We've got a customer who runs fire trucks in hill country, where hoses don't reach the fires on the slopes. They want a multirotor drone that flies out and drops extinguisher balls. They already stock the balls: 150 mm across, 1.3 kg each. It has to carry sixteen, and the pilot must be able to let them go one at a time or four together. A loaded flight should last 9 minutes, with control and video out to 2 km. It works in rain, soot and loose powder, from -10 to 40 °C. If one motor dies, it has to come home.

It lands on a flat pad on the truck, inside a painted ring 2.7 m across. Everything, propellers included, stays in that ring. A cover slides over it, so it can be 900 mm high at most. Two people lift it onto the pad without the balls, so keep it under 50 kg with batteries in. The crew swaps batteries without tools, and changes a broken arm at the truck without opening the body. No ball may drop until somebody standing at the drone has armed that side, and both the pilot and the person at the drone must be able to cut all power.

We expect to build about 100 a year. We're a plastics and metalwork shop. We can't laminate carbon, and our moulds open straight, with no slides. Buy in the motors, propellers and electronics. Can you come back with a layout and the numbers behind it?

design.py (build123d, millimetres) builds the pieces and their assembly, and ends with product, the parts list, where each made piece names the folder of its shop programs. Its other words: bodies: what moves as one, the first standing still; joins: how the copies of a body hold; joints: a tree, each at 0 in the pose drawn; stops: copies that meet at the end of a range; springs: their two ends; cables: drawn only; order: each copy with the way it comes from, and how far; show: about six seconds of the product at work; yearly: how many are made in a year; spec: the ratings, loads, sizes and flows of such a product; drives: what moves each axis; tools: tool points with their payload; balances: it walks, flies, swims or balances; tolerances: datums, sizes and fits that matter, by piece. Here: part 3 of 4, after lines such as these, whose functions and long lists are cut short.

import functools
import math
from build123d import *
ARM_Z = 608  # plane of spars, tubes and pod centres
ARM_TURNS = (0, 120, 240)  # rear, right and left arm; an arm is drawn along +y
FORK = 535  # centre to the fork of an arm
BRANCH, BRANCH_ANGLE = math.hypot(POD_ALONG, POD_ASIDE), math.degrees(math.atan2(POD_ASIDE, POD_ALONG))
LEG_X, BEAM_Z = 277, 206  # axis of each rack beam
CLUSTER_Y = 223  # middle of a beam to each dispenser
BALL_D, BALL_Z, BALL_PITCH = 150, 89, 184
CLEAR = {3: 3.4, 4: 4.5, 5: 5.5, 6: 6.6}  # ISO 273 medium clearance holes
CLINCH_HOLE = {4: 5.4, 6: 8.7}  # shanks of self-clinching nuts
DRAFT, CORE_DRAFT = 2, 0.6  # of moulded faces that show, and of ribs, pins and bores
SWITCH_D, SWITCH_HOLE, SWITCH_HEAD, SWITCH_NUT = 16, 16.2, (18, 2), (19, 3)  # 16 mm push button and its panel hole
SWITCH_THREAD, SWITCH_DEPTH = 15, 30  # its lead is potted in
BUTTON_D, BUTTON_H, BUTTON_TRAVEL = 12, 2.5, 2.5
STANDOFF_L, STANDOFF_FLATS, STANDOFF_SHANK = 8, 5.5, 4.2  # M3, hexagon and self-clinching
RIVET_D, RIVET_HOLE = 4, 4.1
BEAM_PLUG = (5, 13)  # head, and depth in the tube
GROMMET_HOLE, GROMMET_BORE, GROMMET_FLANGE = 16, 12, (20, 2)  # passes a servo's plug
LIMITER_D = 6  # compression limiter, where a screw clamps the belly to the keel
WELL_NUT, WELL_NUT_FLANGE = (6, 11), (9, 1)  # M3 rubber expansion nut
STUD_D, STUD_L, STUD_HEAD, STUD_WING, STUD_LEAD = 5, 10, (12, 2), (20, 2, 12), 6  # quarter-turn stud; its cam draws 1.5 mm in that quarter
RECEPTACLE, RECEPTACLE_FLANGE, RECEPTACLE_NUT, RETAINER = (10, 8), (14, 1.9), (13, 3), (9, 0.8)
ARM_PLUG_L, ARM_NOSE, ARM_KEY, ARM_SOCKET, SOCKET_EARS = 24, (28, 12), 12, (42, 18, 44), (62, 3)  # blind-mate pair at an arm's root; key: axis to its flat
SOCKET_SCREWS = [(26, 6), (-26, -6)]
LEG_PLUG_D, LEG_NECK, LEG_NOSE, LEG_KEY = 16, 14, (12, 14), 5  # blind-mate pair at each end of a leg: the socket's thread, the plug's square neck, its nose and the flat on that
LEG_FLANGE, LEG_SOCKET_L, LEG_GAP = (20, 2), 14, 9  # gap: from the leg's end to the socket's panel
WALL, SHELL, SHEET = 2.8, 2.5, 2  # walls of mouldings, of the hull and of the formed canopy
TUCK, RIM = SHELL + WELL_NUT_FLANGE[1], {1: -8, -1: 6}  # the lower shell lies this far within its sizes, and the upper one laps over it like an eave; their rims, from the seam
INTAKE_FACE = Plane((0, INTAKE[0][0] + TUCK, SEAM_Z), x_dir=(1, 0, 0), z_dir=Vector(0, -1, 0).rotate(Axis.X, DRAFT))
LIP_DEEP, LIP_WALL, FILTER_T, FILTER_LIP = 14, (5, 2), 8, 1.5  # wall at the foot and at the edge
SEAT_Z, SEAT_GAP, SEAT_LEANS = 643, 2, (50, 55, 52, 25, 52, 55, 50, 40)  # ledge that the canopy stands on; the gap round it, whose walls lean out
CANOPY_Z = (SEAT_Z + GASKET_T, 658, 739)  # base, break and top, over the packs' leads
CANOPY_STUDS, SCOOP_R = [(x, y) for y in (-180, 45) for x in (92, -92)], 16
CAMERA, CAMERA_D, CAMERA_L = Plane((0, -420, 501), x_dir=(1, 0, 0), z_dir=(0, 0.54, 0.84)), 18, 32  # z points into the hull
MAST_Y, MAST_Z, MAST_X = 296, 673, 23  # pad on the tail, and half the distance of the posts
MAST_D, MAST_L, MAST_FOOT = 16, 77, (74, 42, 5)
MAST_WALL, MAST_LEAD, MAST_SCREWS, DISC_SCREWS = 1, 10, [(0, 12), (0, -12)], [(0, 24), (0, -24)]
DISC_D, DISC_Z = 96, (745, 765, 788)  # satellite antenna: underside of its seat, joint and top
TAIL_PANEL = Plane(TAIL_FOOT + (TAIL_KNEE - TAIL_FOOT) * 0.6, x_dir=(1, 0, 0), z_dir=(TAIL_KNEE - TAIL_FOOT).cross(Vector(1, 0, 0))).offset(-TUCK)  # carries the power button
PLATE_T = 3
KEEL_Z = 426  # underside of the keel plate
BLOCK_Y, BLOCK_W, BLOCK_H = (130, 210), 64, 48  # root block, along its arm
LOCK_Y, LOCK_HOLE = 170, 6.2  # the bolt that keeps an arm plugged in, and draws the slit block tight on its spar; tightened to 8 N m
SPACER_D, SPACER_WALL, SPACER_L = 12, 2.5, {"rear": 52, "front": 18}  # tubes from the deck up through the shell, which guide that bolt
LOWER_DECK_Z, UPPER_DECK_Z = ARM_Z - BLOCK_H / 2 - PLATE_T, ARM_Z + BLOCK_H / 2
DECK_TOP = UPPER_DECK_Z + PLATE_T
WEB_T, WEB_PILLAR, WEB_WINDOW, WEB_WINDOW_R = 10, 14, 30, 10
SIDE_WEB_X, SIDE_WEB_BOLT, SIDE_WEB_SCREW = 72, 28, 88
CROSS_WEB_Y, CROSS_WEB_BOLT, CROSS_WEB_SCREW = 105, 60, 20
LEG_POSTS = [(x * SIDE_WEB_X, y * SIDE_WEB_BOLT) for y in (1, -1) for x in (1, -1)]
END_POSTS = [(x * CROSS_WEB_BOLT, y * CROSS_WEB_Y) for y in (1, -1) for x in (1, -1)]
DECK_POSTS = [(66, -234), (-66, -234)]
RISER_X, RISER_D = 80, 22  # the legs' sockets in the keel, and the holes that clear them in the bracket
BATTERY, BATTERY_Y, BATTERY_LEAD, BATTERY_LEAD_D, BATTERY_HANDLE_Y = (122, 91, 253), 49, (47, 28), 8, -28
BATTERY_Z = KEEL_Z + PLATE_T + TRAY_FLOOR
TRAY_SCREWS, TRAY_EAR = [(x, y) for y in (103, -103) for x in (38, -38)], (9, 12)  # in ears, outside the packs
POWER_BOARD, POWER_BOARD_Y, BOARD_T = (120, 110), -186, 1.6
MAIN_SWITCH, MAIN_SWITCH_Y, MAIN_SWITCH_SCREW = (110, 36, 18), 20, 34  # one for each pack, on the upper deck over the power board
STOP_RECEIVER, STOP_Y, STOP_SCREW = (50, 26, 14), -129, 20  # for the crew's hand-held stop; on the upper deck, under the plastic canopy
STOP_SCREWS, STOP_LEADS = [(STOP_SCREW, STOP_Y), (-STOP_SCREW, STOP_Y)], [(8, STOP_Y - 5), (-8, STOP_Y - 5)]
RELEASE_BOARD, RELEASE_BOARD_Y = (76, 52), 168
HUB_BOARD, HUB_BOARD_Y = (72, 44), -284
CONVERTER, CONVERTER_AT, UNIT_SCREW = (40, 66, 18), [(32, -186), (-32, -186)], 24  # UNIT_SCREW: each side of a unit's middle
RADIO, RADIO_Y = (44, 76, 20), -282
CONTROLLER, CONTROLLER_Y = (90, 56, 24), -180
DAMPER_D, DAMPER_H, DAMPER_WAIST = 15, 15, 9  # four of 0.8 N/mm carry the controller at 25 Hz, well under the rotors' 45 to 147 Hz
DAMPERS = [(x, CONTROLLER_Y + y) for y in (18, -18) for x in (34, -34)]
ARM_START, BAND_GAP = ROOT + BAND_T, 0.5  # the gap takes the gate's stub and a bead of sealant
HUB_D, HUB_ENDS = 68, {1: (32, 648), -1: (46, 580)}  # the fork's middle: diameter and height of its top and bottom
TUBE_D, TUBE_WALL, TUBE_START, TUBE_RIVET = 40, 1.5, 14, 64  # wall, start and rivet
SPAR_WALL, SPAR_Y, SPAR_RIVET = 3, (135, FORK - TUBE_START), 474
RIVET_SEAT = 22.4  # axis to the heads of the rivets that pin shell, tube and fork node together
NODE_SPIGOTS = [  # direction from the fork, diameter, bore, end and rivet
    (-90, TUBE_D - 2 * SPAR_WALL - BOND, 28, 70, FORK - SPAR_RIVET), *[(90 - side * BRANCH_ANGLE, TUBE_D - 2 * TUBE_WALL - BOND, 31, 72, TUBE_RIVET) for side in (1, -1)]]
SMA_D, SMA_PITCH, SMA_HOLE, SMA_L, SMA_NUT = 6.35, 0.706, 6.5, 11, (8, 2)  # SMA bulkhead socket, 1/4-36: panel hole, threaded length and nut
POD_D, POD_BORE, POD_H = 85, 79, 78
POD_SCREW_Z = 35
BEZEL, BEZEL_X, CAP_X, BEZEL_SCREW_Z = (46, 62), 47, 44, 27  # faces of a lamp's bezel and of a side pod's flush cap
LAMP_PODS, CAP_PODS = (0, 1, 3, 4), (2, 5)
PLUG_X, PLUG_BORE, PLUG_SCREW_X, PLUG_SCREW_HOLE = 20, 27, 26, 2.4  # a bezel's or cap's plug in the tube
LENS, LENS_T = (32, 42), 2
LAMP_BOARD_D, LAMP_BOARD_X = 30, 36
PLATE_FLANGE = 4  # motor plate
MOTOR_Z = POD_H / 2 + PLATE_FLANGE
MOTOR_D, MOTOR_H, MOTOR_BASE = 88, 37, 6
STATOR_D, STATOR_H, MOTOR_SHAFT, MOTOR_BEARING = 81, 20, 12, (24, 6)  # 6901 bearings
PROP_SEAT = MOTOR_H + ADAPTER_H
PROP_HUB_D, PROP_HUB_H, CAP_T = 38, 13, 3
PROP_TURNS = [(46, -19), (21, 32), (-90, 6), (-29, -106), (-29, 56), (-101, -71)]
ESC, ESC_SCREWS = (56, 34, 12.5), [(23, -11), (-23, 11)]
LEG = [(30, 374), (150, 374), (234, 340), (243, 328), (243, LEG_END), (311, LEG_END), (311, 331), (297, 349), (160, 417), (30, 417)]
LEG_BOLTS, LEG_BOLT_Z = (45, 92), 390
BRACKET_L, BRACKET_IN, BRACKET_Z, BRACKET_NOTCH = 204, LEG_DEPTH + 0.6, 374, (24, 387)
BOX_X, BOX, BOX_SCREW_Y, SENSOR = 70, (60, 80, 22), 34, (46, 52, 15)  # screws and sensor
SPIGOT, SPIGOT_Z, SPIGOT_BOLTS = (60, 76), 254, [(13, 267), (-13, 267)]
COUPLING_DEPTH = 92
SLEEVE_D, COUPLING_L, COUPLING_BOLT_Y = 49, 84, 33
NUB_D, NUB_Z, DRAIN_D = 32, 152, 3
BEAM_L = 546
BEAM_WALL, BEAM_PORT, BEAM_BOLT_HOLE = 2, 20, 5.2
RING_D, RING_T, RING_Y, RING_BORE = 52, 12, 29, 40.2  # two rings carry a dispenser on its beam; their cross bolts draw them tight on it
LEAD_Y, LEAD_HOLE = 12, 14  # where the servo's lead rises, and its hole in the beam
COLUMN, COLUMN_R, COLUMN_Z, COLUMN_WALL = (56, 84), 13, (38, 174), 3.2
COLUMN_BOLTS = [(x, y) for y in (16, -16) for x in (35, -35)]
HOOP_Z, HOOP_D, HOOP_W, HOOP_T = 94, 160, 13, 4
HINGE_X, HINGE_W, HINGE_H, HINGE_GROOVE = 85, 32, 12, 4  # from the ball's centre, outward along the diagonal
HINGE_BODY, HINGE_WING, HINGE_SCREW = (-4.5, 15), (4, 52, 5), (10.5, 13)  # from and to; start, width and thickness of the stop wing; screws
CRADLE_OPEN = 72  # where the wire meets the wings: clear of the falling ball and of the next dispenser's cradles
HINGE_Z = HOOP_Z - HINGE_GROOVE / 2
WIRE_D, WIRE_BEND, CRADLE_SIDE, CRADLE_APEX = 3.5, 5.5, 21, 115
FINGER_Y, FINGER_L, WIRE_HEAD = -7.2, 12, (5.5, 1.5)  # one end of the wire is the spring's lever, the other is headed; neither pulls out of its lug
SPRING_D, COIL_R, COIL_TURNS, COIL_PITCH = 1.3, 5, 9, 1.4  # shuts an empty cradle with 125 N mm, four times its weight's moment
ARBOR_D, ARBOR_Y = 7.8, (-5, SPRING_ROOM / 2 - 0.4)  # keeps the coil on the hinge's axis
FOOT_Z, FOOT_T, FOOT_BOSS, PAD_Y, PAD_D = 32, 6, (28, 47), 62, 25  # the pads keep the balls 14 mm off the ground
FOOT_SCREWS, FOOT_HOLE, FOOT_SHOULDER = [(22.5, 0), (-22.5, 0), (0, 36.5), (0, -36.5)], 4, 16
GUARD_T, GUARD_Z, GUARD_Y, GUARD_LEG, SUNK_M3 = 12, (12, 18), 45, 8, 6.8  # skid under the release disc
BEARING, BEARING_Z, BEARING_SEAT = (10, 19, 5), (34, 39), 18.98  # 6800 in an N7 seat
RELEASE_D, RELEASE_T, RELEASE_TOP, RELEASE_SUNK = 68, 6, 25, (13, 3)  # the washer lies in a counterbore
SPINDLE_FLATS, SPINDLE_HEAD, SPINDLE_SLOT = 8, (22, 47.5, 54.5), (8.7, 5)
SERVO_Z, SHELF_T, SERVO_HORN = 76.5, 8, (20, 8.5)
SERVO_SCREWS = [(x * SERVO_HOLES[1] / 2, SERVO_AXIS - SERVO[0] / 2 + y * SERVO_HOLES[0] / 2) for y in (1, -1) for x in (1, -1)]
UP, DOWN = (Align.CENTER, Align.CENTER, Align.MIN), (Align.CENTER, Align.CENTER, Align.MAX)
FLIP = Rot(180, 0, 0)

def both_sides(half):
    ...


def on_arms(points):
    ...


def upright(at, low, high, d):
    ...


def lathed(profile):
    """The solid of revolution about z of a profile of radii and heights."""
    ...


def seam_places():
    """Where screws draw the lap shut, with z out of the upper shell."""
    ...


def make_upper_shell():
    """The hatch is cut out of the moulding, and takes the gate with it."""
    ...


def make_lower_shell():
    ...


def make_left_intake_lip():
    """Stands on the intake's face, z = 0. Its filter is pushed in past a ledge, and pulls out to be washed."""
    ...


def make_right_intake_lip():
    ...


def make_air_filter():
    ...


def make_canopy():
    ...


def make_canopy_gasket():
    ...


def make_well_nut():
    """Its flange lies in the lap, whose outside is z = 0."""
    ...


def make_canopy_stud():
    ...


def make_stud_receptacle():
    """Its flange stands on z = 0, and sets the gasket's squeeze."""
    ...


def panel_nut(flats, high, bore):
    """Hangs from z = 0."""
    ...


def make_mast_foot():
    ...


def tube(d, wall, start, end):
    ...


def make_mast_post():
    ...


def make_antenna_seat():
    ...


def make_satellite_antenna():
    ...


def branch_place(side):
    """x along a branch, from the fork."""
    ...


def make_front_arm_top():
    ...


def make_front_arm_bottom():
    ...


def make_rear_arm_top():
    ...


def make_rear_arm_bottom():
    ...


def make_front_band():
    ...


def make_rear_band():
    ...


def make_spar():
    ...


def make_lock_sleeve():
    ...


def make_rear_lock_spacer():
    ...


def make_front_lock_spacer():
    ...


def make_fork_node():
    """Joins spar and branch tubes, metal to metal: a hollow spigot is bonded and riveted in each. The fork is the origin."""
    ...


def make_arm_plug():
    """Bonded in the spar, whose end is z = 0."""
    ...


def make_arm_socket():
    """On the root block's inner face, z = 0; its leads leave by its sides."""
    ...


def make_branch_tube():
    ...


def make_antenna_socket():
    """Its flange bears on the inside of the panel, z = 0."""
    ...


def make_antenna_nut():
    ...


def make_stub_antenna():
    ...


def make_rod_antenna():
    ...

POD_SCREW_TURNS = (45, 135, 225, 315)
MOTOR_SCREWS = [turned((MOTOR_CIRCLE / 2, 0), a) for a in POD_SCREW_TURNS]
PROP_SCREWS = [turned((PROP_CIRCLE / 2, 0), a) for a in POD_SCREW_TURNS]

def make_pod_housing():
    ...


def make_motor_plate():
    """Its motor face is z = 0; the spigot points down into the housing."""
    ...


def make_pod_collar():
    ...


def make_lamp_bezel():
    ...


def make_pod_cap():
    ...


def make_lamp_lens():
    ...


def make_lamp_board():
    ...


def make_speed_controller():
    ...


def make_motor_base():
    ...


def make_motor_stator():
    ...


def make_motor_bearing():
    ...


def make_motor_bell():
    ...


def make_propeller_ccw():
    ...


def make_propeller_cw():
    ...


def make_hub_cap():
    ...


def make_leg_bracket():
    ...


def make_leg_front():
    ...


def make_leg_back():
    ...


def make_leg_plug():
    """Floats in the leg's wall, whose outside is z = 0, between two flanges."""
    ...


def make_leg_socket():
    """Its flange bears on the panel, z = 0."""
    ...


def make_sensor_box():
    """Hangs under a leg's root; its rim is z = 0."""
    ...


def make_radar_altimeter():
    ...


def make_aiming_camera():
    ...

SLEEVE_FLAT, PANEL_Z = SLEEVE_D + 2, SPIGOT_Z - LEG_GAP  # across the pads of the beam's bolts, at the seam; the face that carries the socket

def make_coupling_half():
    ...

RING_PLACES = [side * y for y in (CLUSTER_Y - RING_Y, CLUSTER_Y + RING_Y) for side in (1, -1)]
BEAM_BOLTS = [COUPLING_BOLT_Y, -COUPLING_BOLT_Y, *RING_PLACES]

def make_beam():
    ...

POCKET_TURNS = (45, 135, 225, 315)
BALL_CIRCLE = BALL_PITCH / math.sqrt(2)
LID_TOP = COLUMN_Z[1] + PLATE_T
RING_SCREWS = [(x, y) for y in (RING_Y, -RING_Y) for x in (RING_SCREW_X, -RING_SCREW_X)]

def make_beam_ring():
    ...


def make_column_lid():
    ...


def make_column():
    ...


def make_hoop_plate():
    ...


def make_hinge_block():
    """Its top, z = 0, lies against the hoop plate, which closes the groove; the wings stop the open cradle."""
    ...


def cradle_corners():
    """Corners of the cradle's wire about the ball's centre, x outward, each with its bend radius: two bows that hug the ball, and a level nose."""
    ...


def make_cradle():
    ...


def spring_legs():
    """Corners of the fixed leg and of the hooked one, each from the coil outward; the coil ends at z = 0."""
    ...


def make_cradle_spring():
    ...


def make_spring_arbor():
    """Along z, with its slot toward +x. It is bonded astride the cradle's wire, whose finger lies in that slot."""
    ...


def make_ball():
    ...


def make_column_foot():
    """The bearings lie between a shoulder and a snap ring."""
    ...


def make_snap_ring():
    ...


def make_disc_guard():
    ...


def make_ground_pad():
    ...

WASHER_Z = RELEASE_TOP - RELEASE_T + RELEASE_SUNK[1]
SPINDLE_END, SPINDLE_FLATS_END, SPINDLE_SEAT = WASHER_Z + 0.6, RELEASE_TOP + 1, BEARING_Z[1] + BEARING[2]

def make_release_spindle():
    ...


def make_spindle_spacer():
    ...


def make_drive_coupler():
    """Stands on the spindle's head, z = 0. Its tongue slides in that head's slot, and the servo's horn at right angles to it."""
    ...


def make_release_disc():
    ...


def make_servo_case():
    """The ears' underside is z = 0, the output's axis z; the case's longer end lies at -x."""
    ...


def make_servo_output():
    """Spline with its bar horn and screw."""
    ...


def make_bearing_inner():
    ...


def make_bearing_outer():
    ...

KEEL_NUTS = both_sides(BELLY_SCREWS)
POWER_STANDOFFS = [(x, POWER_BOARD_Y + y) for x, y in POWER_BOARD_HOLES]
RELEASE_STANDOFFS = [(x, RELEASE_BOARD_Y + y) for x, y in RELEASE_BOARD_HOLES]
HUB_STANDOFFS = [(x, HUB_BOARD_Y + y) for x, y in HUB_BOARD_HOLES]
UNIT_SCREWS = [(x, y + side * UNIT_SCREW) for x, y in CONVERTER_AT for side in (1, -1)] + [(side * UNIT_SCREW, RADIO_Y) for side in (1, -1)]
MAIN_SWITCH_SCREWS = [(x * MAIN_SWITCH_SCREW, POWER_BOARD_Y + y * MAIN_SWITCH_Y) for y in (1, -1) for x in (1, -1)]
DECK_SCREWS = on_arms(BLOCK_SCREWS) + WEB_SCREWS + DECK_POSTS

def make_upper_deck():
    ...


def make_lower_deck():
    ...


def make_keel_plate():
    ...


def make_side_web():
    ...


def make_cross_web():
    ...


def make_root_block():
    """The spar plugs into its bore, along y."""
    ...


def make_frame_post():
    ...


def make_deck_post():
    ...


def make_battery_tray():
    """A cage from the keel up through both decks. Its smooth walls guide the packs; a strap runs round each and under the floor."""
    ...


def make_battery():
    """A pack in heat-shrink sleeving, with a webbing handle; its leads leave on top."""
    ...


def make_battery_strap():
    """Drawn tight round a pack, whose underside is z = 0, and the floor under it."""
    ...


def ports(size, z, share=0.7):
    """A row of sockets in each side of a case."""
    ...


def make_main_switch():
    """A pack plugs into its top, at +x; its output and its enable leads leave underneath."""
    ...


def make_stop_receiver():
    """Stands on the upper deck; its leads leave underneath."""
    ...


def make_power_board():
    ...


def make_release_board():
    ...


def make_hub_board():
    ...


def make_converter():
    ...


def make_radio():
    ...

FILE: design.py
def make_flight_controller():
    with BuildPart() as unit:
        with BuildSketch():
            RectangleRounded(*CONTROLLER[:2], 5)
        extrude(amount=CONTROLLER[2])
        chamfer(unit.edges().group_by(Axis.Z)[-1], 2)
        add([*[upright((x, y - CONTROLLER_Y), 0, 8, 4) for x, y in DAMPERS], *ports(CONTROLLER, CONTROLLER[2] / 2, 0.8)], mode=Mode.SUBTRACT)
    return unit.part


def make_damper():
    with BuildPart() as damper:
        add(lathed([(0, 0), (DAMPER_D / 2, 0), (DAMPER_D / 2, 3), (DAMPER_WAIST / 2, DAMPER_H / 2), (DAMPER_D / 2, DAMPER_H - 3), (DAMPER_D / 2, DAMPER_H), (0, DAMPER_H)]))
        add(upright((0, 0), DAMPER_H, DAMPER_H + 6, 4))
        add(upright((0, 0), 0, 6, 4), mode=Mode.SUBTRACT)
    return damper.part


def make_nose_camera():
    with BuildPart() as camera:
        add(lathed([(0, -2), (5, -2), (6, -3), (CAMERA_D / 2, -3), (CAMERA_D / 2, CAMERA_L), (0, CAMERA_L)]))
    return camera.part


def make_switch_body():
    """The panel's front is z = 0."""
    head, high = SWITCH_HEAD
    with BuildPart() as body:
        Cylinder(head / 2, high, align=UP)
        chamfer(body.edges().sort_by(Axis.Z)[-1], 0.8)
        Cylinder(SWITCH_D / 2, SWITCH_THREAD, align=DOWN)
        Cylinder(SWITCH_D / 2 - 1, SWITCH_DEPTH, align=DOWN)
        add(upright((0, 0), high - BUTTON_H - BUTTON_TRAVEL - 0.1, high, BUTTON_D + 0.2), mode=Mode.SUBTRACT)
    return body.part


def make_switch_button():
    with BuildPart() as button:
        add(upright((0, 0), SWITCH_HEAD[1] - BUTTON_H, SWITCH_HEAD[1] + 0.3, BUTTON_D))
        fillet(button.edges().sort_by(Axis.Z)[-1], 0.25)
    return button.part


def make_standoff():
    with BuildPart() as standoff:
        with BuildSketch():
            RegularPolygon(STANDOFF_FLATS / 2, 6, major_radius=False, rotation=30)
            Circle(1.5, mode=Mode.SUBTRACT)
        extrude(amount=STANDOFF_L)
    return standoff.part


def make_grommet():
    """The plate's upper face is z = 0."""
    flange, thick = GROMMET_FLANGE
    with BuildPart() as grommet:
        with Locations((0, 0, thick / 2), (0, 0, -PLATE_T - thick / 2)):
            Cylinder(flange / 2, thick)
        fillet(grommet.edges().filter_by(GeomType.CIRCLE), 0.4 * thick)
        Cylinder(GROMMET_HOLE / 2, PLATE_T, align=DOWN)
        add(upright((0, 0), -PLATE_T - thick, thick, GROMMET_BORE), mode=Mode.SUBTRACT)
        fillet(grommet.edges().filter_by(GeomType.CIRCLE).filter_by(lambda e: abs(2 * e.radius - GROMMET_BORE) < 0.01), 0.2 * thick)
    return grommet.part


def make_belly_limiter():
    return tube(LIMITER_D, (LIMITER_D - CLEAR[4]) / 2, -SHELL, 0)


def make_beam_plug():
    """The beam's end is z = 0. Four thin ribs grip its bore; they are larger when free, and drawn as bent to it"""
    head, deep = BEAM_PLUG
    bore = TUBE_D - 2 * BEAM_WALL
    with BuildPart() as plug:
        Cylinder(TUBE_D / 2, head, align=UP)
        fillet(plug.edges().sort_by(Axis.Z)[-1], 2)
        add([tube(bore - 2.4, 1.6, -deep, 0), *[tube(bore, 2, z, z + 0.9) for z in (-2.8, -5.6, -8.4, -11.2)]])
    return plug.part


# ================================================================ standard fasteners
def socket_screw(profile, d, length, key):
    top = profile[-1][1]
    with BuildPart() as screw:
        add(lathed([(0, -length), (d / 2 - 0.1 * d, -length), (d / 2, 0.1 * d - length), *profile, (0, top)]))
        with BuildSketch(Plane.XY.offset(top)):
            RegularPolygon(key / 2, 6, major_radius=False)
        extrude(amount=-0.4 * d, mode=Mode.SUBTRACT)
    return screw.part


def cap_screw(d, length):
    head, key = {3: (5.5, 2.5), 4: (7, 3), 5: (8.5, 4), 6: (10, 5)}[d]
    return socket_screw([(d / 2, 0), (head / 2, 0), (head / 2, d)], d, length, key)


def button_screw(d, length):
    return socket_screw([(d / 2, 0), (0.95 * d, 0), (0.86 * d, 0.22 * d), (0.42 * d, 0.55 * d)], d, length, 0.6 * d)


def sunk_screw(d, length):
    return socket_screw([(d / 2, -0.62 * d), (1.12 * d, 0)], d, length, 0.6 * d)


def tapping_screw(d, length):
    with BuildPart() as screw:
        add(lathed([(0, -length), (0.1 * d, -length), (d / 2, 0.8 * d - length), (d / 2, 0), (0.95 * d, 0), (0.95 * d, 0.48 * d), (0.62 * d, 0.83 * d), (0, 0.83 * d)]))
    return screw.part


def lock_nut(d):
    flats, high, total = {4: (7, 3.2, 5), 5: (8, 4.7, 6.2), 6: (10, 5.2, 7)}[d]
    with BuildPart() as nut:
        with BuildSketch():
            RegularPolygon(flats / 2, 6, major_radius=False)
        extrude(amount=high)
        Cylinder(0.45 * flats, total, align=UP)
        Hole(d / 2)
    return nut.part


def blind_rivet(bore):
    """As set in a spigot of that bore; the head's underside is z = 0."""
    shank, back = RIVET_D / 2, math.sqrt(bore**2 - RIVET_HOLE**2) / 2 - RIVET_SEAT
    with BuildPart() as rivet:
        add(lathed([(0, back - 4), (shank, back - 4), (1.4 * shank, back - 1.6), (1.4 * shank, back - 0.4), (shank, back), (shank, 0), (RIVET_D, 0), (RIVET_D, 0.6), (shank, 1.5), (0, 1.5)]))
    return rivet.part


def clinch_nut(d):
    body, high = {4: (7.9, 2), 6: (11, 4)}[d]
    return lathed([(d / 2, -0.9), (CLINCH_HOLE[d] / 2, -0.9), (CLINCH_HOLE[d] / 2, 0), (body / 2, 0), (body / 2, high), (d / 2, high)])


# ================================================================ places
def facing(point, way):
    """A place whose z points that way."""
    return Location(Plane(point, z_dir=way))


def above(points, z):
    return [Pos(*at, z) for at in points]


def below(points, z):
    return [Pos(*at, z) * FLIP for at in points]


def within(places, inner):
    return [place * spot for place in places for spot in inner]


ARMS = [Rot(0, 0, a) for a in ARM_TURNS]
BRANCHES = [(arm, side) for arm in ARMS for side in (1, -1)]
PODS = [arm * branch_place(side) * Pos(BRANCH, 0) for arm, side in BRANCHES]
LAMPS, CAPS = ([PODS[k] for k in pods] for pods in (LAMP_PODS, CAP_PODS))
MOTORS = within(PODS, [Pos(0, 0, MOTOR_Z), FLIP * Pos(0, 0, MOTOR_Z)])  # upper and lower of each pod
SWEEPS = [(Pos(pod.position) * Rot(0, 0, turn), way) for pod, turns in zip(PODS, PROP_TURNS) for turn, way in zip(turns, (1, -1))]
BELLS = [place * (Pos() if way > 0 else FLIP) * Pos(0, 0, MOTOR_Z) for place, way in SWEEPS]
PROPS = [place * Pos(0, 0, way * (MOTOR_Z + PROP_SEAT + PROP_HUB_H / 2)) for place, way in SWEEPS]
HANDS = [way * (-1) ** pod for pod in range(6) for way in (1, -1)]  # opposite in each pod, and alternating from pod to pod
SOCKETS = [arm * Pos(0, FORK, HUB_ENDS[1][1]) for arm in ARMS] + [arm * Pos(0, FORK, HUB_ENDS[-1][1]) * FLIP for arm in ARMS[1:]]
SIDES = [Pos(), Rot(0, 0, 180)]  # left and right
RACKS = within(SIDES, [Pos(LEG_X, 0)])
CLUSTERS = within(RACKS, [Pos(0, -CLUSTER_Y), Rot(0, 0, 180) * Pos(0, -CLUSTER_Y)])
POCKETS = within(CLUSTERS, [Rot(0, 0, a) * Pos(BALL_CIRCLE, 0) for a in POCKET_TURNS])
SPRINGS = within(POCKETS, [Pos(HINGE_X, FINGER_Y + (WIRE_D + SPRING_D) / 2 + 0.2, HINGE_Z) * Rot(90, 0, 0)])
SERVOS = within(CLUSTERS, [Pos(0, 0, SERVO_Z) * Rot(0, 0, 90) * FLIP])
MAST = Pos(0, MAST_Y, MAST_Z)
HALVES = [Pos(), FLIP]  # above and below the plane of the arms
SWITCHES = [TAIL_PANEL.location, *within(RACKS, below([(0, 0)], NUB_Z))]  # power, and the arming button of each rack
SPARS = within(ARMS, [Pos(0, 0, ARM_Z)])
ROOT_FACES = within(SPARS, [Pos(0, BLOCK_Y[0]) * Rot(90, 0, 0)])  # each block's inner face; z points to the aircraft's middle
LEG_ENDS = within(SIDES, [Pos(RISER_X, 0, LEG[-1][1]), Pos(LEG_X, 0, SPIGOT_Z) * FLIP])  # root and spigot of each leg; z points out of it
LEG_PANELS = within(LEG_ENDS, [Pos(0, 0, LEG_GAP) * FLIP])
MAIN_SWITCHES = within([Pos(0, POWER_BOARD_Y, DECK_TOP)], within(SIDES, [Pos(0, MAIN_SWITCH_Y)]))
PACKS = within(SIDES, [Pos(0, -BATTERY_Y, BATTERY_Z)])
SEAM = seam_places()

LIPS = INTAKE_FACE.location
FINGER = cradle_corners()[0][0] - cradle_corners()[1][0]
ARBORS = within(POCKETS, [Plane((HINGE_X, ARBOR_Y[0], HINGE_Z), x_dir=FINGER, z_dir=(0, 1, 0)).location])
KEEL_TOP, LOWER_DECK_TOP = KEEL_Z + PLATE_T, LOWER_DECK_Z + PLATE_T
POWER_TOP, RELEASE_BOARD_TOP = LOWER_DECK_TOP + STANDOFF_L + BOARD_T, KEEL_TOP + STANDOFF_L + BOARD_T
HUB_TOP = LOWER_DECK_Z + STANDOFF_L + BOARD_T
CHEEK, SLEEVE_FACE = BRACKET_IN / 2 + PLATE_T, SLEEVE_FLAT / 2 - (COUPLING_BOLT_Y - 4) * math.tan(math.radians(CORE_DRAFT))
BEAM_BOLT_FACES = [(RING_D / 2 if y in RING_PLACES else SLEEVE_FACE, y) for y in BEAM_BOLTS]
COUPLING_FACE = COUPLING_DEPTH / 2

if __name__ == "__main__":
    def copies(piece, places):
        return [place * piece for place in places]

    hands = list(zip(PROPS, HANDS))
    assembly = Compound(children=[
        # frame
        Pos(0, 0, LOWER_DECK_Z) * make_lower_deck(),  # Lower deck-1
        Pos(0, 0, UPPER_DECK_Z) * make_upper_deck(),  # Upper deck-1
        Pos(0, 0, KEEL_Z) * make_keel_plate(),  # Keel plate-1
        *copies(make_root_block(), SPARS),  # Root block
        *copies(make_side_web(), within(SIDES, [Plane((SIDE_WEB_X - WEB_T / 2, 0, ARM_Z), x_dir=(0, 1, 0), z_dir=(1, 0, 0)).location])),  # Side web
        *copies(make_cross_web(), within(SIDES, [Pos(0, CROSS_WEB_Y + WEB_T / 2, ARM_Z) * Rot(90, 0, 0)])),  # Cross web
        *copies(make_deck_post(), above(DECK_POSTS, LOWER_DECK_TOP)),  # Deck post
        *copies(button_screw(5, 12), below(DECK_SCREWS, LOWER_DECK_Z) + above(DECK_SCREWS, DECK_TOP)),  # Deck screw, thread lock
        *copies(make_frame_post(), above(LEG_POSTS + END_POSTS, KEEL_TOP)),  # Frame post
        *copies(cap_screw(5, 65), above(LEG_POSTS + END_POSTS, DECK_TOP)),  # Post bolt, thread lock
        *copies(button_screw(5, 12), below(END_POSTS, KEEL_Z)),  # Post screw, thread lock
        *copies(clinch_nut(6), below(on_arms([(0, LOCK_Y)]), LOWER_DECK_Z)),  # Lock bolt nut
        *copies(clinch_nut(4), above(KEEL_NUTS, KEEL_TOP)),  # Keel nut
        # electrics
        Pos(0, POWER_BOARD_Y, POWER_TOP - BOARD_T) * make_power_board(),  # Power board-1
        Pos(0, RELEASE_BOARD_Y, RELEASE_BOARD_TOP - BOARD_T) * make_release_board(),  # Release board-1
        Pos(0, HUB_BOARD_Y, HUB_TOP - BOARD_T) * make_hub_board(),  # Hub board-1
        *copies(make_standoff(), above(POWER_STANDOFFS, LOWER_DECK_TOP) + above(RELEASE_STANDOFFS, KEEL_TOP)),  # Standoff
        *copies(tube(STANDOFF_SHANK, (STANDOFF_SHANK - 3) / 2, 0, STANDOFF_L), above(HUB_STANDOFFS, LOWER_DECK_Z)),  # Hub standoff
        *copies(button_screw(3, 6), below(POWER_STANDOFFS, LOWER_DECK_Z) + below(RELEASE_STANDOFFS, KEEL_Z)),  # Standoff screw, thread lock
        *copies(button_screw(3, 5), above(POWER_STANDOFFS, POWER_TOP) + above(RELEASE_STANDOFFS, RELEASE_BOARD_TOP) + above(HUB_STANDOFFS, HUB_TOP)),  # Board screw, thread lock
        *copies(make_main_switch(), MAIN_SWITCHES),  # Main switch
        Pos(0, STOP_Y, DECK_TOP) * make_stop_receiver(),  # Stop receiver-1
        Pos(*CONVERTER_AT[0], LOWER_DECK_Z) * make_converter(),  # Servo converter-1
        Pos(*CONVERTER_AT[1], LOWER_DECK_Z) * make_converter(),  # Avionics converter-1
        Pos(0, RADIO_Y, LOWER_DECK_Z) * Rot(0, 0, 90) * make_radio(),  # Radio-1
        *copies(button_screw(3, 8), above(UNIT_SCREWS, LOWER_DECK_TOP) + below(MAIN_SWITCH_SCREWS + STOP_SCREWS, UPPER_DECK_Z)),  # Unit screw, thread lock
        Pos(0, CONTROLLER_Y, KEEL_TOP + DAMPER_H) * make_flight_controller(),  # Flight controller-1
        *copies(make_damper(), above(DAMPERS, KEEL_TOP)),  # Damper
        *copies(button_screw(4, 6), below(DAMPERS, KEEL_Z)),  # Damper screw, thread lock
        *copies(make_arm_socket(), ROOT_FACES),  # Arm socket
        *copies(button_screw(3, 8), within(ROOT_FACES, above(SOCKET_SCREWS, SOCKET_EARS[1]))),  # Socket screw, thread lock
        *copies(make_leg_socket(), LEG_PANELS),  # Leg socket
        *copies(panel_nut(*SWITCH_NUT, LEG_PLUG_D), within(LEG_PANELS, [Pos(0, 0, -PLATE_T)])),  # Socket nut
        Pos(0, 0, KEEL_TOP) * make_battery_tray(),  # Battery tray-1
        *copies(tapping_screw(2.9, 13), below(TRAY_SCREWS, KEEL_Z)),  # Tray screw
        *copies(make_battery(), PACKS),  # Battery
        *copies(make_battery_strap(), PACKS),  # Battery strap
        # hull
        Pos() * make_upper_shell(),  # Upper shell-1
        Pos() * make_lower_shell(),  # Lower shell-1
        *copies(make_well_nut(), SEAM),  # Well nut
        *copies(button_screw(3, 12), SEAM),  # Seam screw
        *copies(make_belly_limiter(), above(KEEL_NUTS, KEEL_Z)),  # Belly limiter
        *copies(button_screw(4, 10), below(KEEL_NUTS, KEEL_Z - SHELL)),  # Belly screw, nylon patch
        LIPS * make_left_intake_lip(),  # Left intake lip-1
        LIPS * make_right_intake_lip(),  # Right intake lip-1
        *copies(make_air_filter(), [LIPS, LIPS * Pos(0, 0, FILTER_T) * Rot(0, 180, 0)]),  # Air filter
        CAMERA.location * make_nose_camera(),  # Nose camera-1
        *copies(make_switch_body(), SWITCHES),  # Switch body
        *copies(make_switch_button(), SWITCHES),  # Switch button
        *copies(panel_nut(*SWITCH_NUT, SWITCH_D), [at * Pos(0, 0, -wall) * Rot(0, 0, 30) for at, wall in zip(SWITCHES, (SHELL, WALL, WALL))]),  # Switch nut
        Pos() * make_canopy(),  # Canopy-1
        Pos(0, 0, SEAT_Z) * make_canopy_gasket(),  # Canopy gasket-1
        *copies(make_stud_receptacle(), above(CANOPY_STUDS, SEAT_Z)),  # Stud receptacle
        *copies(panel_nut(*RECEPTACLE_NUT, RECEPTACLE[0]), above(CANOPY_STUDS, SEAT_Z - SHELL)),  # Receptacle nut
        *copies(make_canopy_stud(), above(CANOPY_STUDS, CANOPY_Z[0] + SHEET)),  # Canopy stud
        *copies(tube(RETAINER[0], (RETAINER[0] - STUD_D) / 2, -RETAINER[1], 0), above(CANOPY_STUDS, SEAT_Z + RECEPTACLE_FLANGE[1])),  # Stud retainer
        MAST * make_mast_foot(),  # Mast foot-1
        *copies(button_screw(4, 16), within([MAST], above(MAST_SCREWS, MAST_FOOT[2]))),  # Mast screw
        *copies(tube(9, 2.35, 0, 0.8), within([MAST], below(MAST_SCREWS, -SHELL))),  # Mast washer
        *copies(lock_nut(4), within([MAST], below(MAST_SCREWS, -SHELL - 0.8))),  # Mast nut
        *copies(make_mast_post(), within([MAST], above(both_sides([(MAST_X, 0)]), MAST_FOOT[2]))),  # Mast post
        Pos(0, MAST_Y, DISC_Z[0]) * make_antenna_seat(),  # Antenna seat-1
        Pos(0, MAST_Y, DISC_Z[1]) * make_satellite_antenna(),  # Satellite antenna-1
        *copies(cap_screw(3, 10), below([(x, MAST_Y + y) for x, y in DISC_SCREWS], DISC_Z[1] - 5)),  # Antenna screw, nylon patch
        # arms
        ARMS[0] * make_rear_arm_top(),  # Rear arm top-1
        ARMS[0] * make_rear_arm_bottom(),  # Rear arm bottom-1
        *copies(make_front_arm_top(), ARMS[1:]),  # Front arm top
        *copies(make_front_arm_bottom(), ARMS[1:]),  # Front arm bottom
        ARMS[0] * Pos(0, ARM_START, ARM_Z) * Rot(90, 0, 0) * make_rear_band(),  # Rear band-1
        *copies(make_front_band(), within(ARMS[1:], [Pos(0, ARM_START, ARM_Z) * Rot(90, 0, 0)])),  # Front band
        *copies(make_spar(), SPARS),  # Spar
        *copies(make_lock_sleeve(), within(SPARS, [Pos(0, LOCK_Y)])),  # Lock sleeve
        *copies(make_arm_plug(), within(ROOT_FACES, [Pos(0, 0, BLOCK_Y[0] - SPAR_Y[0])])),  # Arm plug
        *copies(make_fork_node(), within(SPARS, [Pos(0, FORK)])),  # Fork node
        *copies(blind_rivet(NODE_SPIGOTS[0][2]), within(SPARS, [Pos(0, SPAR_RIVET) * half * Pos(0, 0, RIVET_SEAT) for half in HALVES])),  # Spar rivet
        Pos(0, LOCK_Y, DECK_TOP) * make_rear_lock_spacer(),  # Rear lock spacer-1
        *copies(make_front_lock_spacer(), within(ARMS[1:], [Pos(0, LOCK_Y, DECK_TOP)])),  # Front lock spacer
        Pos(0, LOCK_Y, DECK_TOP + SPACER_L["rear"]) * cap_screw(6, 120),  # Rear lock bolt, nylon patch-1
        *copies(cap_screw(6, 80), within(ARMS[1:], [Pos(0, LOCK_Y, DECK_TOP + SPACER_L["front"])])),  # Front lock bolt, nylon patch
        *copies(make_branch_tube(), PODS),  # Branch tube
        *copies(blind_rivet(NODE_SPIGOTS[1][2]), within(PODS, [half * Pos(TUBE_RIVET - BRANCH, 0, RIVET_SEAT) for half in HALVES])),  # Tube rivet
        *copies(make_antenna_socket(), within(SOCKETS, [Pos(0, 0, -WALL)])),  # Antenna socket
        *copies(make_antenna_nut(), SOCKETS),  # Antenna nut
        *copies(make_stub_antenna(), within(SOCKETS[:3], [Pos(0, 0, SMA_NUT[1])])),  # Stub antenna
        *copies(make_rod_antenna(), within(SOCKETS[3:], [Pos(0, 0, SMA_NUT[1])])),  # Rod antenna
        # pods
        *copies(make_pod_collar(), PODS),  # Pod collar
        *copies(make_pod_housing(), PODS),  # Pod housing
        *copies(make_lamp_bezel(), LAMPS),  # Lamp bezel
        *copies(make_lamp_board(), within(LAMPS, [Pos(LAMP_BOARD_X, 0) * Rot(0, 90, 0)])),  # Lamp board
        *copies(make_lamp_lens(), within(LAMPS, [Plane.YZ.offset(BEZEL_X - LENS_T).location])),  # Lamp lens
        *copies(button_screw(3, 8), within(LAMPS, [facing((BEZEL_X, 0, side * BEZEL_SCREW_Z), (1, 0, 0)) for side in (1, -1)])),  # Bezel screw, thread lock
        *copies(make_pod_cap(), CAPS),  # Pod cap
        *copies(button_screw(3, 5), within(CAPS, [facing((CAP_X, 0, side * BEZEL_SCREW_Z), (1, 0, 0)) for side in (1, -1)])),  # Cap screw, thread lock
        *copies(tapping_screw(2.2, 9.5), within(MOTORS, [Pos(PLUG_SCREW_X, 0, TUBE_D / 2 - MOTOR_Z)])),  # Plug screw
        *copies(make_motor_plate(), MOTORS),  # Motor plate
        *copies(button_screw(3, 8), within(MOTORS, [Rot(0, 0, a) * facing((POD_D / 2, 0, POD_SCREW_Z - MOTOR_Z), (1, 0, 0)) for a in POD_SCREW_TURNS])),  # Pod screw, thread lock
        *copies(make_speed_controller(), within(MOTORS, [Pos(0, 0, -PLATE_FLANGE)])),  # Speed controller
        *copies(cap_screw(3, 16), within(MOTORS, below(ESC_SCREWS, -PLATE_FLANGE - ESC[2]))),  # Controller screw, thread lock
        *copies(make_motor_base(), MOTORS),  # Motor base
        *copies(make_motor_stator(), MOTORS),  # Motor stator
        *copies(make_motor_bearing(), within(MOTORS, [Pos(0, 0, 2), Pos(0, 0, MOTOR_H - 6 - MOTOR_BEARING[1])])),  # Motor bearing
        *copies(sunk_screw(4, 10), within(MOTORS, below(MOTOR_SCREWS, -PLATE_FLANGE))),  # Motor screw, thread lock
        *copies(make_motor_bell(), BELLS),  # Motor bell
        *copies(make_propeller_ccw(), [place for place, hand in hands if hand > 0]),  # Propeller CCW
        *copies(make_propeller_cw(), [place for place, hand in hands if hand < 0]),  # Propeller CW
        *copies(make_hub_cap(), within(BELLS, [Pos(0, 0, PROP_SEAT + PROP_HUB_H)])),  # Hub cap
        *copies(cap_screw(3, 25), within(BELLS, above(PROP_SCREWS, PROP_SEAT + PROP_HUB_H + CAP_T))),  # Hub screw, thread lock
        # legs and beams
        Pos() * make_leg_bracket(),  # Leg bracket-1
        *copies(button_screw(5, 16), below(LEG_POSTS, KEEL_Z - PLATE_T)),  # Bracket screw, thread lock
        *copies(make_leg_front(), SIDES),  # Leg front
        *copies(make_leg_back(), SIDES),  # Leg back
        *copies(make_leg_plug(), LEG_ENDS),  # Leg plug
        *copies(cap_screw(6, 100), within(SIDES, [facing((x, CHEEK, LEG_BOLT_Z), (0, 1, 0)) for x in LEG_BOLTS])),  # Leg bolt
        *copies(lock_nut(6), within(SIDES, [facing((x, -CHEEK, LEG_BOLT_Z), (0, -1, 0)) for x in LEG_BOLTS])),  # Leg nut
        *copies(make_sensor_box(), within(SIDES, [Pos(BOX_X, 0, BRACKET_Z)])),  # Sensor box
        Pos(BOX_X, 0, BRACKET_Z - BOX[2] + 3) * make_radar_altimeter(),  # Radar altimeter-1
        Pos(-BOX_X, 0, BRACKET_Z - BOX[2] + 3) * make_aiming_camera(),  # Aiming camera-1
        *copies(tapping_screw(2.9, 13), within(SIDES, below([(BOX_X, BOX_SCREW_Y), (BOX_X, -BOX_SCREW_Y)], BRACKET_Z - 4))),  # Box screw
        *copies(make_coupling_half(), within(RACKS, SIDES)),  # Coupling half
        *copies(cap_screw(5, 100), within(RACKS, [facing((x, COUPLING_FACE, z), (0, 1, 0)) for x, z in SPIGOT_BOLTS])),  # Coupling bolt
        *copies(lock_nut(5), within(RACKS, [facing((x, -COUPLING_FACE, z), (0, -1, 0)) for x, z in SPIGOT_BOLTS])),  # Coupling nut
        *copies(make_beam(), within(RACKS, [Pos(0, 0, BEAM_Z)])),  # Beam
        *copies(cap_screw(5, 60), within(RACKS, [facing((x, y, BEAM_Z), (1, 0, 0)) for x, y in BEAM_BOLT_FACES])),  # Beam bolt
        *copies(lock_nut(5), within(RACKS, [facing((-x, y, BEAM_Z), (-1, 0, 0)) for x, y in BEAM_BOLT_FACES])),  # Beam nut
        *copies(make_beam_plug(), within(CLUSTERS, [facing((0, CLUSTER_Y - BEAM_L / 2, BEAM_Z), (0, -1, 0))])),  # Beam plug
        # dispensers
        *copies(make_beam_ring(), within(CLUSTERS, [Pos(0, y + RING_T / 2, BEAM_Z) * Rot(90, 0, 0) for y in (RING_Y, -RING_Y)])),  # Beam ring
        *copies(make_column_lid(), within(CLUSTERS, [Pos(0, 0, COLUMN_Z[1])])),  # Column lid
        *copies(make_grommet(), within(CLUSTERS, above([(0, LEAD_Y)], LID_TOP))),  # Grommet
        *copies(button_screw(4, 10), within(CLUSTERS, below(RING_SCREWS, COLUMN_Z[1]))),  # Ring screw, thread lock
        *copies(make_column(), CLUSTERS),  # Column
        *copies(make_servo_case(), SERVOS),  # Servo case
        *copies(make_servo_output(), SERVOS),  # Servo output
        *copies(tapping_screw(3.5, 9.5), within(CLUSTERS, above(SERVO_SCREWS, SERVO_Z))),  # Servo screw
        *copies(make_hoop_plate(), within(CLUSTERS, [Pos(0, 0, HOOP_Z)])),  # Hoop plate
        *copies(cap_screw(5, 90), within(CLUSTERS, above(COLUMN_BOLTS, LID_TOP))),  # Column bolt
        *copies(lock_nut(5), within(CLUSTERS, below(COLUMN_BOLTS, HOOP_Z))),  # Column nut
        *copies(make_hinge_block(), within(POCKETS, [Pos(HINGE_X, 0, HOOP_Z)])),  # Hinge block
        *copies(button_screw(3, 12), within(POCKETS, above([(HINGE_X + HINGE_SCREW[0], side * HINGE_SCREW[1]) for side in (1, -1)], HOOP_Z + HOOP_T))),  # Hinge screw, thread lock
        *copies(make_cradle(), within(POCKETS, [Pos(0, 0, BALL_Z)])),  # Cradle
        *copies(make_spring_arbor(), ARBORS),  # Spring arbor
        *copies(make_cradle_spring(), SPRINGS),  # Cradle spring
        *copies(make_column_foot(), CLUSTERS),  # Column foot
        *copies(tapping_screw(3.5, 16), within(CLUSTERS, below(FOOT_SCREWS, FOOT_Z))),  # Foot screw
        *copies(make_ground_pad(), within(CLUSTERS, above([(0, PAD_Y), (0, -PAD_Y)], FOOT_Z))),  # Ground pad
        *copies(make_bearing_outer(), within(CLUSTERS, [Pos(0, 0, z) for z in BEARING_Z])),  # Bearing outer ring
        *copies(make_bearing_inner(), within(CLUSTERS, [Pos(0, 0, z) for z in BEARING_Z])),  # Bearing inner ring
        *copies(make_snap_ring(), within(CLUSTERS, [Pos(0, 0, SPINDLE_SEAT)])),  # Snap ring
        *copies(make_release_spindle(), CLUSTERS),  # Release spindle
        *copies(make_drive_coupler(), within(CLUSTERS, [Pos(0, 0, SPINDLE_HEAD[2])])),  # Drive coupler
        *copies(make_spindle_spacer(), CLUSTERS),  # Spindle spacer
        *copies(make_release_disc(), within(CLUSTERS, [Pos(0, 0, RELEASE_TOP - RELEASE_T)])),  # Release disc
        *copies(tube(12, 3.85, 0, 1), within(CLUSTERS, below([(0, 0)], WASHER_Z))),  # Disc washer
        *copies(button_screw(4, 10), within(CLUSTERS, below([(0, 0)], WASHER_Z - 1))),  # Disc screw, thread lock
        *copies(make_disc_guard(), within(CLUSTERS, [Plane.YZ.offset(-GUARD_T / 2).location])),  # Disc guard
        *copies(sunk_screw(3, 25), within(CLUSTERS, below([(0, GUARD_Y), (0, -GUARD_Y)], GUARD_Z[0]))),  # Guard screw, thread lock
        *copies(make_ball(), within(POCKETS, [Pos(0, 0, BALL_Z)])),  # Extinguisher ball
    ])


# ================================================================ the product
def named(piece, group, each=1):
    """The copies of a piece in its group number `group` (from 0), with `each` copies in a group."""
    return [f"{piece}-{group * each + k + 1}" for k in range(each)]


def one(piece, index=0):
    return f"{piece}-{index + 1}"


def xyz(place, point=(0, 0, 0)):
    return [round(v, 3) for v in (place * Pos(*point)).position]


def way_of(place, way):
    return [round(v, 5) for v in (place * Pos(*way)).position - place.position]


def put(names, way, travel=40, place=Pos()):
    return {"put": [names] if isinstance(names, str) else names, "from": way_of(place, way), "travel": travel}


def first(name):
    return {"put": [name] if isinstance(name, str) else name}


def group(name, steps):
    return {"group": name, "steps": steps}


def made(piece, material, finish):
    return {piece: {"folder": piece.lower().replace(" ", "_"), "material": material, "finish": finish}}


def bought(name, material, finish, grams, *threads, **more):
    return {"bought": name, "material": material, "finish": finish, "grams": grams, **({"threads": list(threads)} if threads else {}), **more}


def thread(d, pitch, at, low, high, male=False):
    return {"male": male, "d": d, "pitch": pitch, "from": [*at, low], "to": [*at, high]}


TOP, BOTTOM, OUT, BACK = (0, 0, 1), (0, 0, -1), (1, 0, 0), (0, 1, 0)
SKIN, ANODISED = "#26282c paint", "black anodised"
STAINLESS = {"material": "stainless steel 304", "finish": "blackened steel"}  # A2-70, for rain and fire water
MOTOR = "brushless outrunner motor 8120, 120 KV, 12S, 45 A, with propeller adapter"
SERVO_NAME = "sealed hobby servo standard 65 g, digital, metal gears 250:1, potentiometer, 270 deg, 3.2 N m"
SWITCH = "panel push button 16 mm, latching, flush, 3 A, sealed, with potted lead"
RIVET = "sealed blind rivet 4 x 12, dome, aluminium, grip 6.5 to 8.5"
UNIT_THREADS = [thread(3, 0.5, (0, side * UNIT_SCREW), 0, -6) for side in (1, -1)]
PROP_NAMES = [one("Propeller CCW" if hand > 0 else "Propeller CW", k // 2) for k, hand in enumerate(HANDS)]
ROTORS = [f"{level} rotor {pod + 1}" for pod in range(6) for level in ("upper", "lower")]
BUTTONS = ("power button", "left arming button", "right arming button")
RELEASE_STOPS = [(a + 180) % 360 - 180 for a in POCKET_TURNS]  # where the notch lies under each cradle's nose

PIECES = {}
for piece in ("Upper shell", "Lower shell", "Canopy"):
    PIECES |= made(piece, "PC-ABS", SKIN)
for piece in ("Front arm top", "Front arm bottom", "Rear arm top", "Rear arm bottom", "Leg front", "Leg back"):
    PIECES |= made(piece, "PA6-GF30", SKIN)
for piece in ("Pod collar", "Lamp bezel", "Pod cap", "Coupling half", "Column"):
    PIECES |= made(piece, "PA6-GF30", "#26282c plastic")
for piece in ("Mast foot", "Antenna seat", "Sensor box", "Left intake lip", "Right intake lip"):
    PIECES |= made(piece, "PA12", SKIN)
for piece in ("Battery tray", "Spring arbor", "Drive coupler"):
    PIECES |= made(piece, "PA12", "dark grey plastic")
for piece in ("Lower deck", "Upper deck", "Keel plate", "Root block", "Side web", "Cross web", "Frame post", "Deck post", "Spar", "Rear lock spacer", "Front lock spacer", "Branch tube",
              "Pod housing", "Motor plate", "Hub cap", "Beam", "Beam ring", "Column lid", "Column foot", "Disc guard"):
    PIECES |= made(piece, "aluminium 6061-T6", ANODISED)
for piece in ("Front band", "Rear band", "Mast post", "Fork node", "Lock sleeve", "Hinge block", "Spindle spacer"):
    PIECES |= made(piece, "aluminium 6061-T6", "aluminium")
for piece in ("Power board", "Release board", "Hub board", "Lamp board"):
    PIECES |= made(piece, "FR4", "green")
PIECES |= made("Leg bracket", "aluminium 5052-H32", ANODISED) | made("Canopy gasket", "foam", "black rubber") | made("Air filter", "foam", "black rubber")
PIECES |= made("Lamp lens", "acrylic", "white plastic") | made("Cradle", "stainless spring steel 301", "blackened steel")
PIECES |= made("Cradle spring", "stainless spring steel 301", "stainless steel") | made("Hoop plate", "aluminium 7075-T6", ANODISED)
PIECES |= made("Release spindle", "stainless steel 303", "stainless steel") | made("Release disc", "aluminium 7075-T6", "dark grey anodised")
for standard, users in {
    "ISO7380 M3x5": ("Board screw, thread lock", "Cap screw, thread lock"), "ISO7380 M3x6": ("Standoff screw, thread lock",), "ISO7380 M3x12": ("Hinge screw, thread lock", "Seam screw"),
    "ISO7380 M3x8": ("Unit screw, thread lock", "Socket screw, thread lock", "Bezel screw, thread lock", "Pod screw, thread lock"),
    "ISO7380 M4x6": ("Damper screw, thread lock",), "ISO7380 M4x10": ("Belly screw, nylon patch", "Ring screw, thread lock", "Disc screw, thread lock"), "ISO7380 M4x16": ("Mast screw",),
    "ISO7380 M5x12": ("Deck screw, thread lock", "Post screw, thread lock"), "ISO7380 M5x16": ("Bracket screw, thread lock",),
    "ISO10642 M3x25": ("Guard screw, thread lock",), "ISO10642 M4x10": ("Motor screw, thread lock",),
    "ISO4762 M3x10": ("Antenna screw, nylon patch",), "ISO4762 M3x16": ("Controller screw, thread lock",), "ISO4762 M3x25": ("Hub screw, thread lock",),
    "ISO4762 M5x60": ("Beam bolt",), "ISO4762 M5x65": ("Post bolt, thread lock",), "ISO4762 M5x90": ("Column bolt",), "ISO4762 M5x100": ("Coupling bolt",),
    "ISO4762 M6x80": ("Front lock bolt, nylon patch",), "ISO4762 M6x100": ("Leg bolt",), "ISO4762 M6x120": ("Rear lock bolt, nylon patch",),
    "ISO7089 M4": ("Mast washer",), "ISO10511 M4": ("Mast nut",), "ISO7040 M5": ("Coupling nut", "Beam nut", "Column nut"), "ISO7040 M6": ("Leg nut",),
    "CLINCH M4": ("Keel nut",), "CLINCH M6": ("Lock bolt nut",), "STANDOFF M3x8": ("Hub standoff",),
    "TAPPING 2.2x9.5": ("Plug screw",), "TAPPING 2.9x13": ("Box screw", "Tray screw"), "TAPPING 3.5x9.5": ("Servo screw",), "TAPPING 3.5x16": ("Foot screw",),
    "BEARING 6800": ("Bearing inner ring", "Bearing outer ring"),
}.items():
    PIECES |= {user: {"bought": standard} | (STAINLESS if standard.startswith(("ISO7380", "ISO4762", "ISO10642")) else {}) for user in users}
PIECES["Pod screw, thread lock"]["finish"] = "stainless steel"
PIECES |= {
    "Motor base": bought(MOTOR, "aluminium 7075", ANODISED, 55, *[thread(4, 0.7, at, 0, MOTOR_BASE) for at in MOTOR_SCREWS]),
    "Motor stator": bought(MOTOR, "copper on silicon steel", "copper", 265),
    "Motor bearing": bought(MOTOR, "bearing steel", "steel", 10),
    "Motor bell": bought(MOTOR, "aluminium and steel", "#34373a anodised", 205, *[thread(3, 0.5, at, PROP_SEAT, PROP_SEAT - 11) for at in PROP_SCREWS]),
    "Propeller CCW": bought("carbon propeller 29 x 9.5 inch, anticlockwise", "carbon fibre", "#26282c plastic", 105),
    "Propeller CW": bought("carbon propeller 29 x 9.5 inch, clockwise", "carbon fibre", "#26282c plastic", 105),
    "Speed controller": bought("potted brushless speed controller 12S 60 A, sensorless, CAN", "aluminium", ANODISED, 55),
    "Battery": bought("lithium polymer battery 12S 45.6 V 27 Ah, with protection board, thermistor, 6 AWG leads and keyed plug", "lithium polymer", "dark grey plastic", 6500),
    "Battery strap": bought("webbing strap 25 mm with cam buckle", "polyester webbing", "black fabric", 35, flexible=True),
    "Stop receiver": bought("radio stop receiver 10 to 60 V, with a relay that only the coded stop command opens, and hand-held transmitter", "ABS", "black plastic", 60,
                            *[thread(3, 0.5, (side * STOP_SCREW, 0), 0, 6) for side in (1, -1)]),
    "Main switch": bought("solid-state battery switch 60 V 200 A, 400 A peak, with electronic fuse, soft start and enable loop", "aluminium", ANODISED, 150,
                          *[thread(3, 0.5, (side * MAIN_SWITCH_SCREW, 0), 0, 6) for side in (1, -1)]),
    "Arm plug": bought("blind-mate plug 28 mm, 4 x 100 A, 8 signal and 2 coaxial contacts", "PBT", "black plastic", 32),
    "Arm socket": bought("blind-mate socket for a 28 mm plug, floating contacts, side outlets", "PBT", "black plastic", 42),
    "Leg plug": bought("floating blind-mate plug 12 mm, 14 contacts of 5 A", "PBT", "black plastic", 6),

    "Leg socket": bought("blind-mate panel socket M16 for a 12 mm plug", "PBT", "black plastic", 6, thread(LEG_PLUG_D, 1, (0, 0), 0, -LEG_SOCKET_L, True)),
    "Socket nut": bought("panel nut M16 x 1", "nickel brass", "nickel", 2.8, thread(LEG_PLUG_D, 1, (0, 0), 0, -SWITCH_NUT[1])),
    "Servo converter": bought("DC converter 60 V to 7.4 V 15 A", "aluminium", ANODISED, 75, *UNIT_THREADS),
    "Avionics converter": bought("DC converter 60 V to 2 x 5 V 3 A and 12 V 4 A", "aluminium", ANODISED, 75, *UNIT_THREADS),
    "Radio": bought("video and data radio 12 V 10 W, two antenna ports, two camera ports and a stop relay", "aluminium", ANODISED, 110, *UNIT_THREADS),
    "Flight controller": bought("flight controller 5 V, two inertial units, barometer, RTK receivers, CAN", "ABS", "#d9661f plastic", 130, *[thread(4, 0.7, (x, y - CONTROLLER_Y), 0, 8) for x, y in DAMPERS]),
    "Damper": bought("silicone gel damper 15 x 15 M4, waisted, 0.8 N/mm, stud 6 mm and tapped hole", "silicone gel", "blue rubber", 5, thread(4, 0.7, (0, 0), 0, 6), thread(4, 0.7, (0, 0), DAMPER_H, DAMPER_H + 6, True)),
    "Standoff": bought("hexagon standoff M3 x 8, female-female, 5.5 across flats, brass", "brass", "brass", 1.41, thread(3, 0.5, (0, 0), 0, STANDOFF_L / 2), thread(3, 0.5, (0, 0), STANDOFF_L, STANDOFF_L / 2)),
    "Well nut": bought("rubber expansion nut M3, 6 x 11, flange 9 x 1", "rubber EPDM", "black rubber", 0.6, thread(3, 0.5, (0, 0), -TUCK - 4, -SHELL - WELL_NUT[1])),
    "Canopy stud": bought("quarter-turn wing stud 5 x 10, with detent", "stainless steel 304", "blackened steel", 6, thread(STUD_D, STUD_LEAD, (0, 0), -SHEET - 1, -STUD_L, True)),
    "Stud retainer": bought("push-on retaining washer for a 5 mm quarter-turn stud", "PA66", "black plastic", 0.1),
    "Stud receptacle": bought("quarter-turn receptacle M10 for a 5 mm stud, sprung", "stainless steel 304", "stainless steel", 5, thread(STUD_D, STUD_LEAD, (0, 0), RECEPTACLE_FLANGE[1] - 1, -RECEPTACLE[1]), thread(RECEPTACLE[0], 1, (0, 0), 0, -RECEPTACLE[1], True)),
    "Receptacle nut": bought("panel nut M10 x 1, serrated", "stainless steel 304", "stainless steel", 1.6, thread(RECEPTACLE[0], 1, (0, 0), 0, -RECEPTACLE_NUT[1])),
    "Snap ring": bought("flat wire snap ring for bores SB 19", "spring steel", "blackened steel", 0.7, flexible=True),
    "Nose camera": bought("barrel camera 2 megapixel, 12 V 2 W", "aluminium", "dark grey anodised", 22),
    "Aiming camera": bought("downward camera module 2 megapixel, 12 V 2 W", "ABS", "black plastic", 40),
    "Radar altimeter": bought("radar altimeter 24 GHz, 1 to 100 m, 5 V 1.5 W", "ABS", "black plastic", 45),
    "Satellite antenna": bought("satellite antenna with compass, 96 mm, 5 V", "ASA", "#26282c plastic", 85, *[thread(3, 0.5, at, 0, 7) for at in DISC_SCREWS]),
    "Antenna socket": bought("SMA bulkhead socket 50 ohm", "brass", "nickel", 4, thread(SMA_D, SMA_PITCH, (0, 0), 0, SMA_L, True)),
    "Antenna nut": bought("SMA bulkhead nut 1/4-36, serrated", "brass", "nickel", 0.4, thread(SMA_D, SMA_PITCH, (0, 0), 0, SMA_NUT[1])),
    "Stub antenna": bought("helix satellite antenna, SMA", "ASA", "#26282c plastic", 22, thread(SMA_D, SMA_PITCH, (0, 0), 0, 8)),
    "Rod antenna": bought("glass-fibre rod antenna 1.4 GHz, SMA", "glass fibre", "#26282c plastic", 45, thread(SMA_D, SMA_PITCH, (0, 0), 0, 8)),
    "Switch body": bought(SWITCH, "stainless steel 304", "stainless steel", 13.7, thread(SWITCH_D, 1, (0, 0), 0, -SWITCH_THREAD, True)),
    "Switch button": bought(SWITCH, "stainless steel 304", "stainless steel", 2.3),
    "Switch nut": bought(SWITCH, "nickel brass", "nickel", 2.8, thread(SWITCH_D, 1, (0, 0), 0, -SWITCH_NUT[1])),
    "Servo case": bought(SERVO_NAME, "pa6, glass-filled", "black plastic", 62),
    "Servo output": bought(SERVO_NAME, "aluminium", "red anodised", 4),
    "Beam plug": bought("tube end plug or cap, plug for tube dia. 40 x 1-2.5", "polyethylene", "black plastic", 7.1),
    "Grommet": bought("rubber grommet for a 16 mm hole, 16 x 12, 3 mm panel", "rubber", "black rubber", 1.4, flexible=True),
    "Tube rivet": bought(RIVET, "aluminium", ANODISED, 0.8, set=True),
    "Spar rivet": bought(RIVET, "aluminium", ANODISED, 0.8, set=True),
    "Belly limiter": bought("compression limiter M4, 6 x 2.5", "stainless steel 304", "stainless steel", 0.3),
    "Disc washer": bought("large washer ISO 7093 M4", "stainless steel 304", "stainless steel", 0.8),
    "Ground pad": bought("rubber foot with stud 25 x 32, M6 x 10", "rubber EPDM", "black rubber", 22, thread(6, 1, (0, 0), 0, 10, True)),
    "Extinguisher ball": bought("dry powder fire extinguisher ball 150 mm, 1.3 kg", "polystyrene shell with powder", "#f4621c plastic", 1300, prop=True),
}

BODIES = {"airframe": ["Lower deck-1"]}
JOINTS, DRIVES, STOPS, RETURN_SPRINGS = [], [], [], []
for k, rotor in enumerate(ROTORS):
    BODIES[rotor] = [one("Motor bell", k), PROP_NAMES[k], one("Hub cap", k), *named("Hub screw, thread lock", k, 4)]
    JOINTS.append({"name": rotor, "type": "hinge", "on": "airframe", "moves": rotor, "at": xyz(MOTORS[k]), "axis": [0, 0, HANDS[k]]})
    DRIVES.append({"joint": rotor, "by": [one("Motor stator", k), one("Motor bell", k)], "rated": 3.2, "peak": 3.5, "speed": 4400 * 6, "brake": False})
for k, cluster in enumerate(CLUSTERS):
    release = f"release {k + 1}"
    BODIES[release] = [one(piece, k) for piece in ("Servo output", "Drive coupler", "Release spindle", "Spindle spacer", "Release disc", "Disc washer", "Disc screw, thread lock")] + named("Bearing inner ring", k, 2)
    JOINTS.append({"name": release, "type": "hinge", "on": "airframe", "moves": release, "at": xyz(cluster, (0, 0, BEARING_Z[1])), "axis": [0, 0, 1], "range": [-135, 135]})
    DRIVES.append({"joint": release, "by": [one("Servo case", k), one("Servo output", k)], "rated": 1, "peak": 3.2, "speed": 450})
for k, pocket in enumerate(POCKETS):
    cradle, ball, freed = f"cradle {k + 1}", f"ball {k + 1}", {f"release {k // 4 + 1}": RELEASE_STOPS[k % 4]}
    BODIES[cradle], BODIES[ball] = [one("Cradle", k), one("Spring arbor", k)], [one("Extinguisher ball", k)]
    # The ball keeps the nose on the disc; once it is gone, the spring lifts the nose a degree further, against the column's foot
    JOINTS.append({"name": cradle, "type": "hinge", "on": "airframe", "moves": cradle, "at": xyz(pocket, (HINGE_X, 0, HINGE_Z)), "axis": way_of(pocket, (0, -1, 0)), "range": [0, CRADLE_OPEN],
                   "after": freed, "holds_by": [one("Cradle", k), one("Release disc", k // 4)]})
    JOINTS.append({"name": ball, "type": "slide", "on": "airframe", "moves": ball, "at": xyz(pocket, (0, 0, BALL_Z)), "axis": [0, 0, -1], "range": [0, 400],
                   "after": freed | {cradle: CRADLE_OPEN}, "loose": True})
    STOPS.append({"joint": cradle, "at": CRADLE_OPEN, "between": [one("Cradle", k), one("Hinge block", k)]})
    fixed, hooked = (xyz(SPRINGS[k], leg[-1]) for leg in spring_legs())
    RETURN_SPRINGS.append({"copy": one("Cradle spring", k), "from": ["airframe", fixed], "to": [cradle, hooked]})
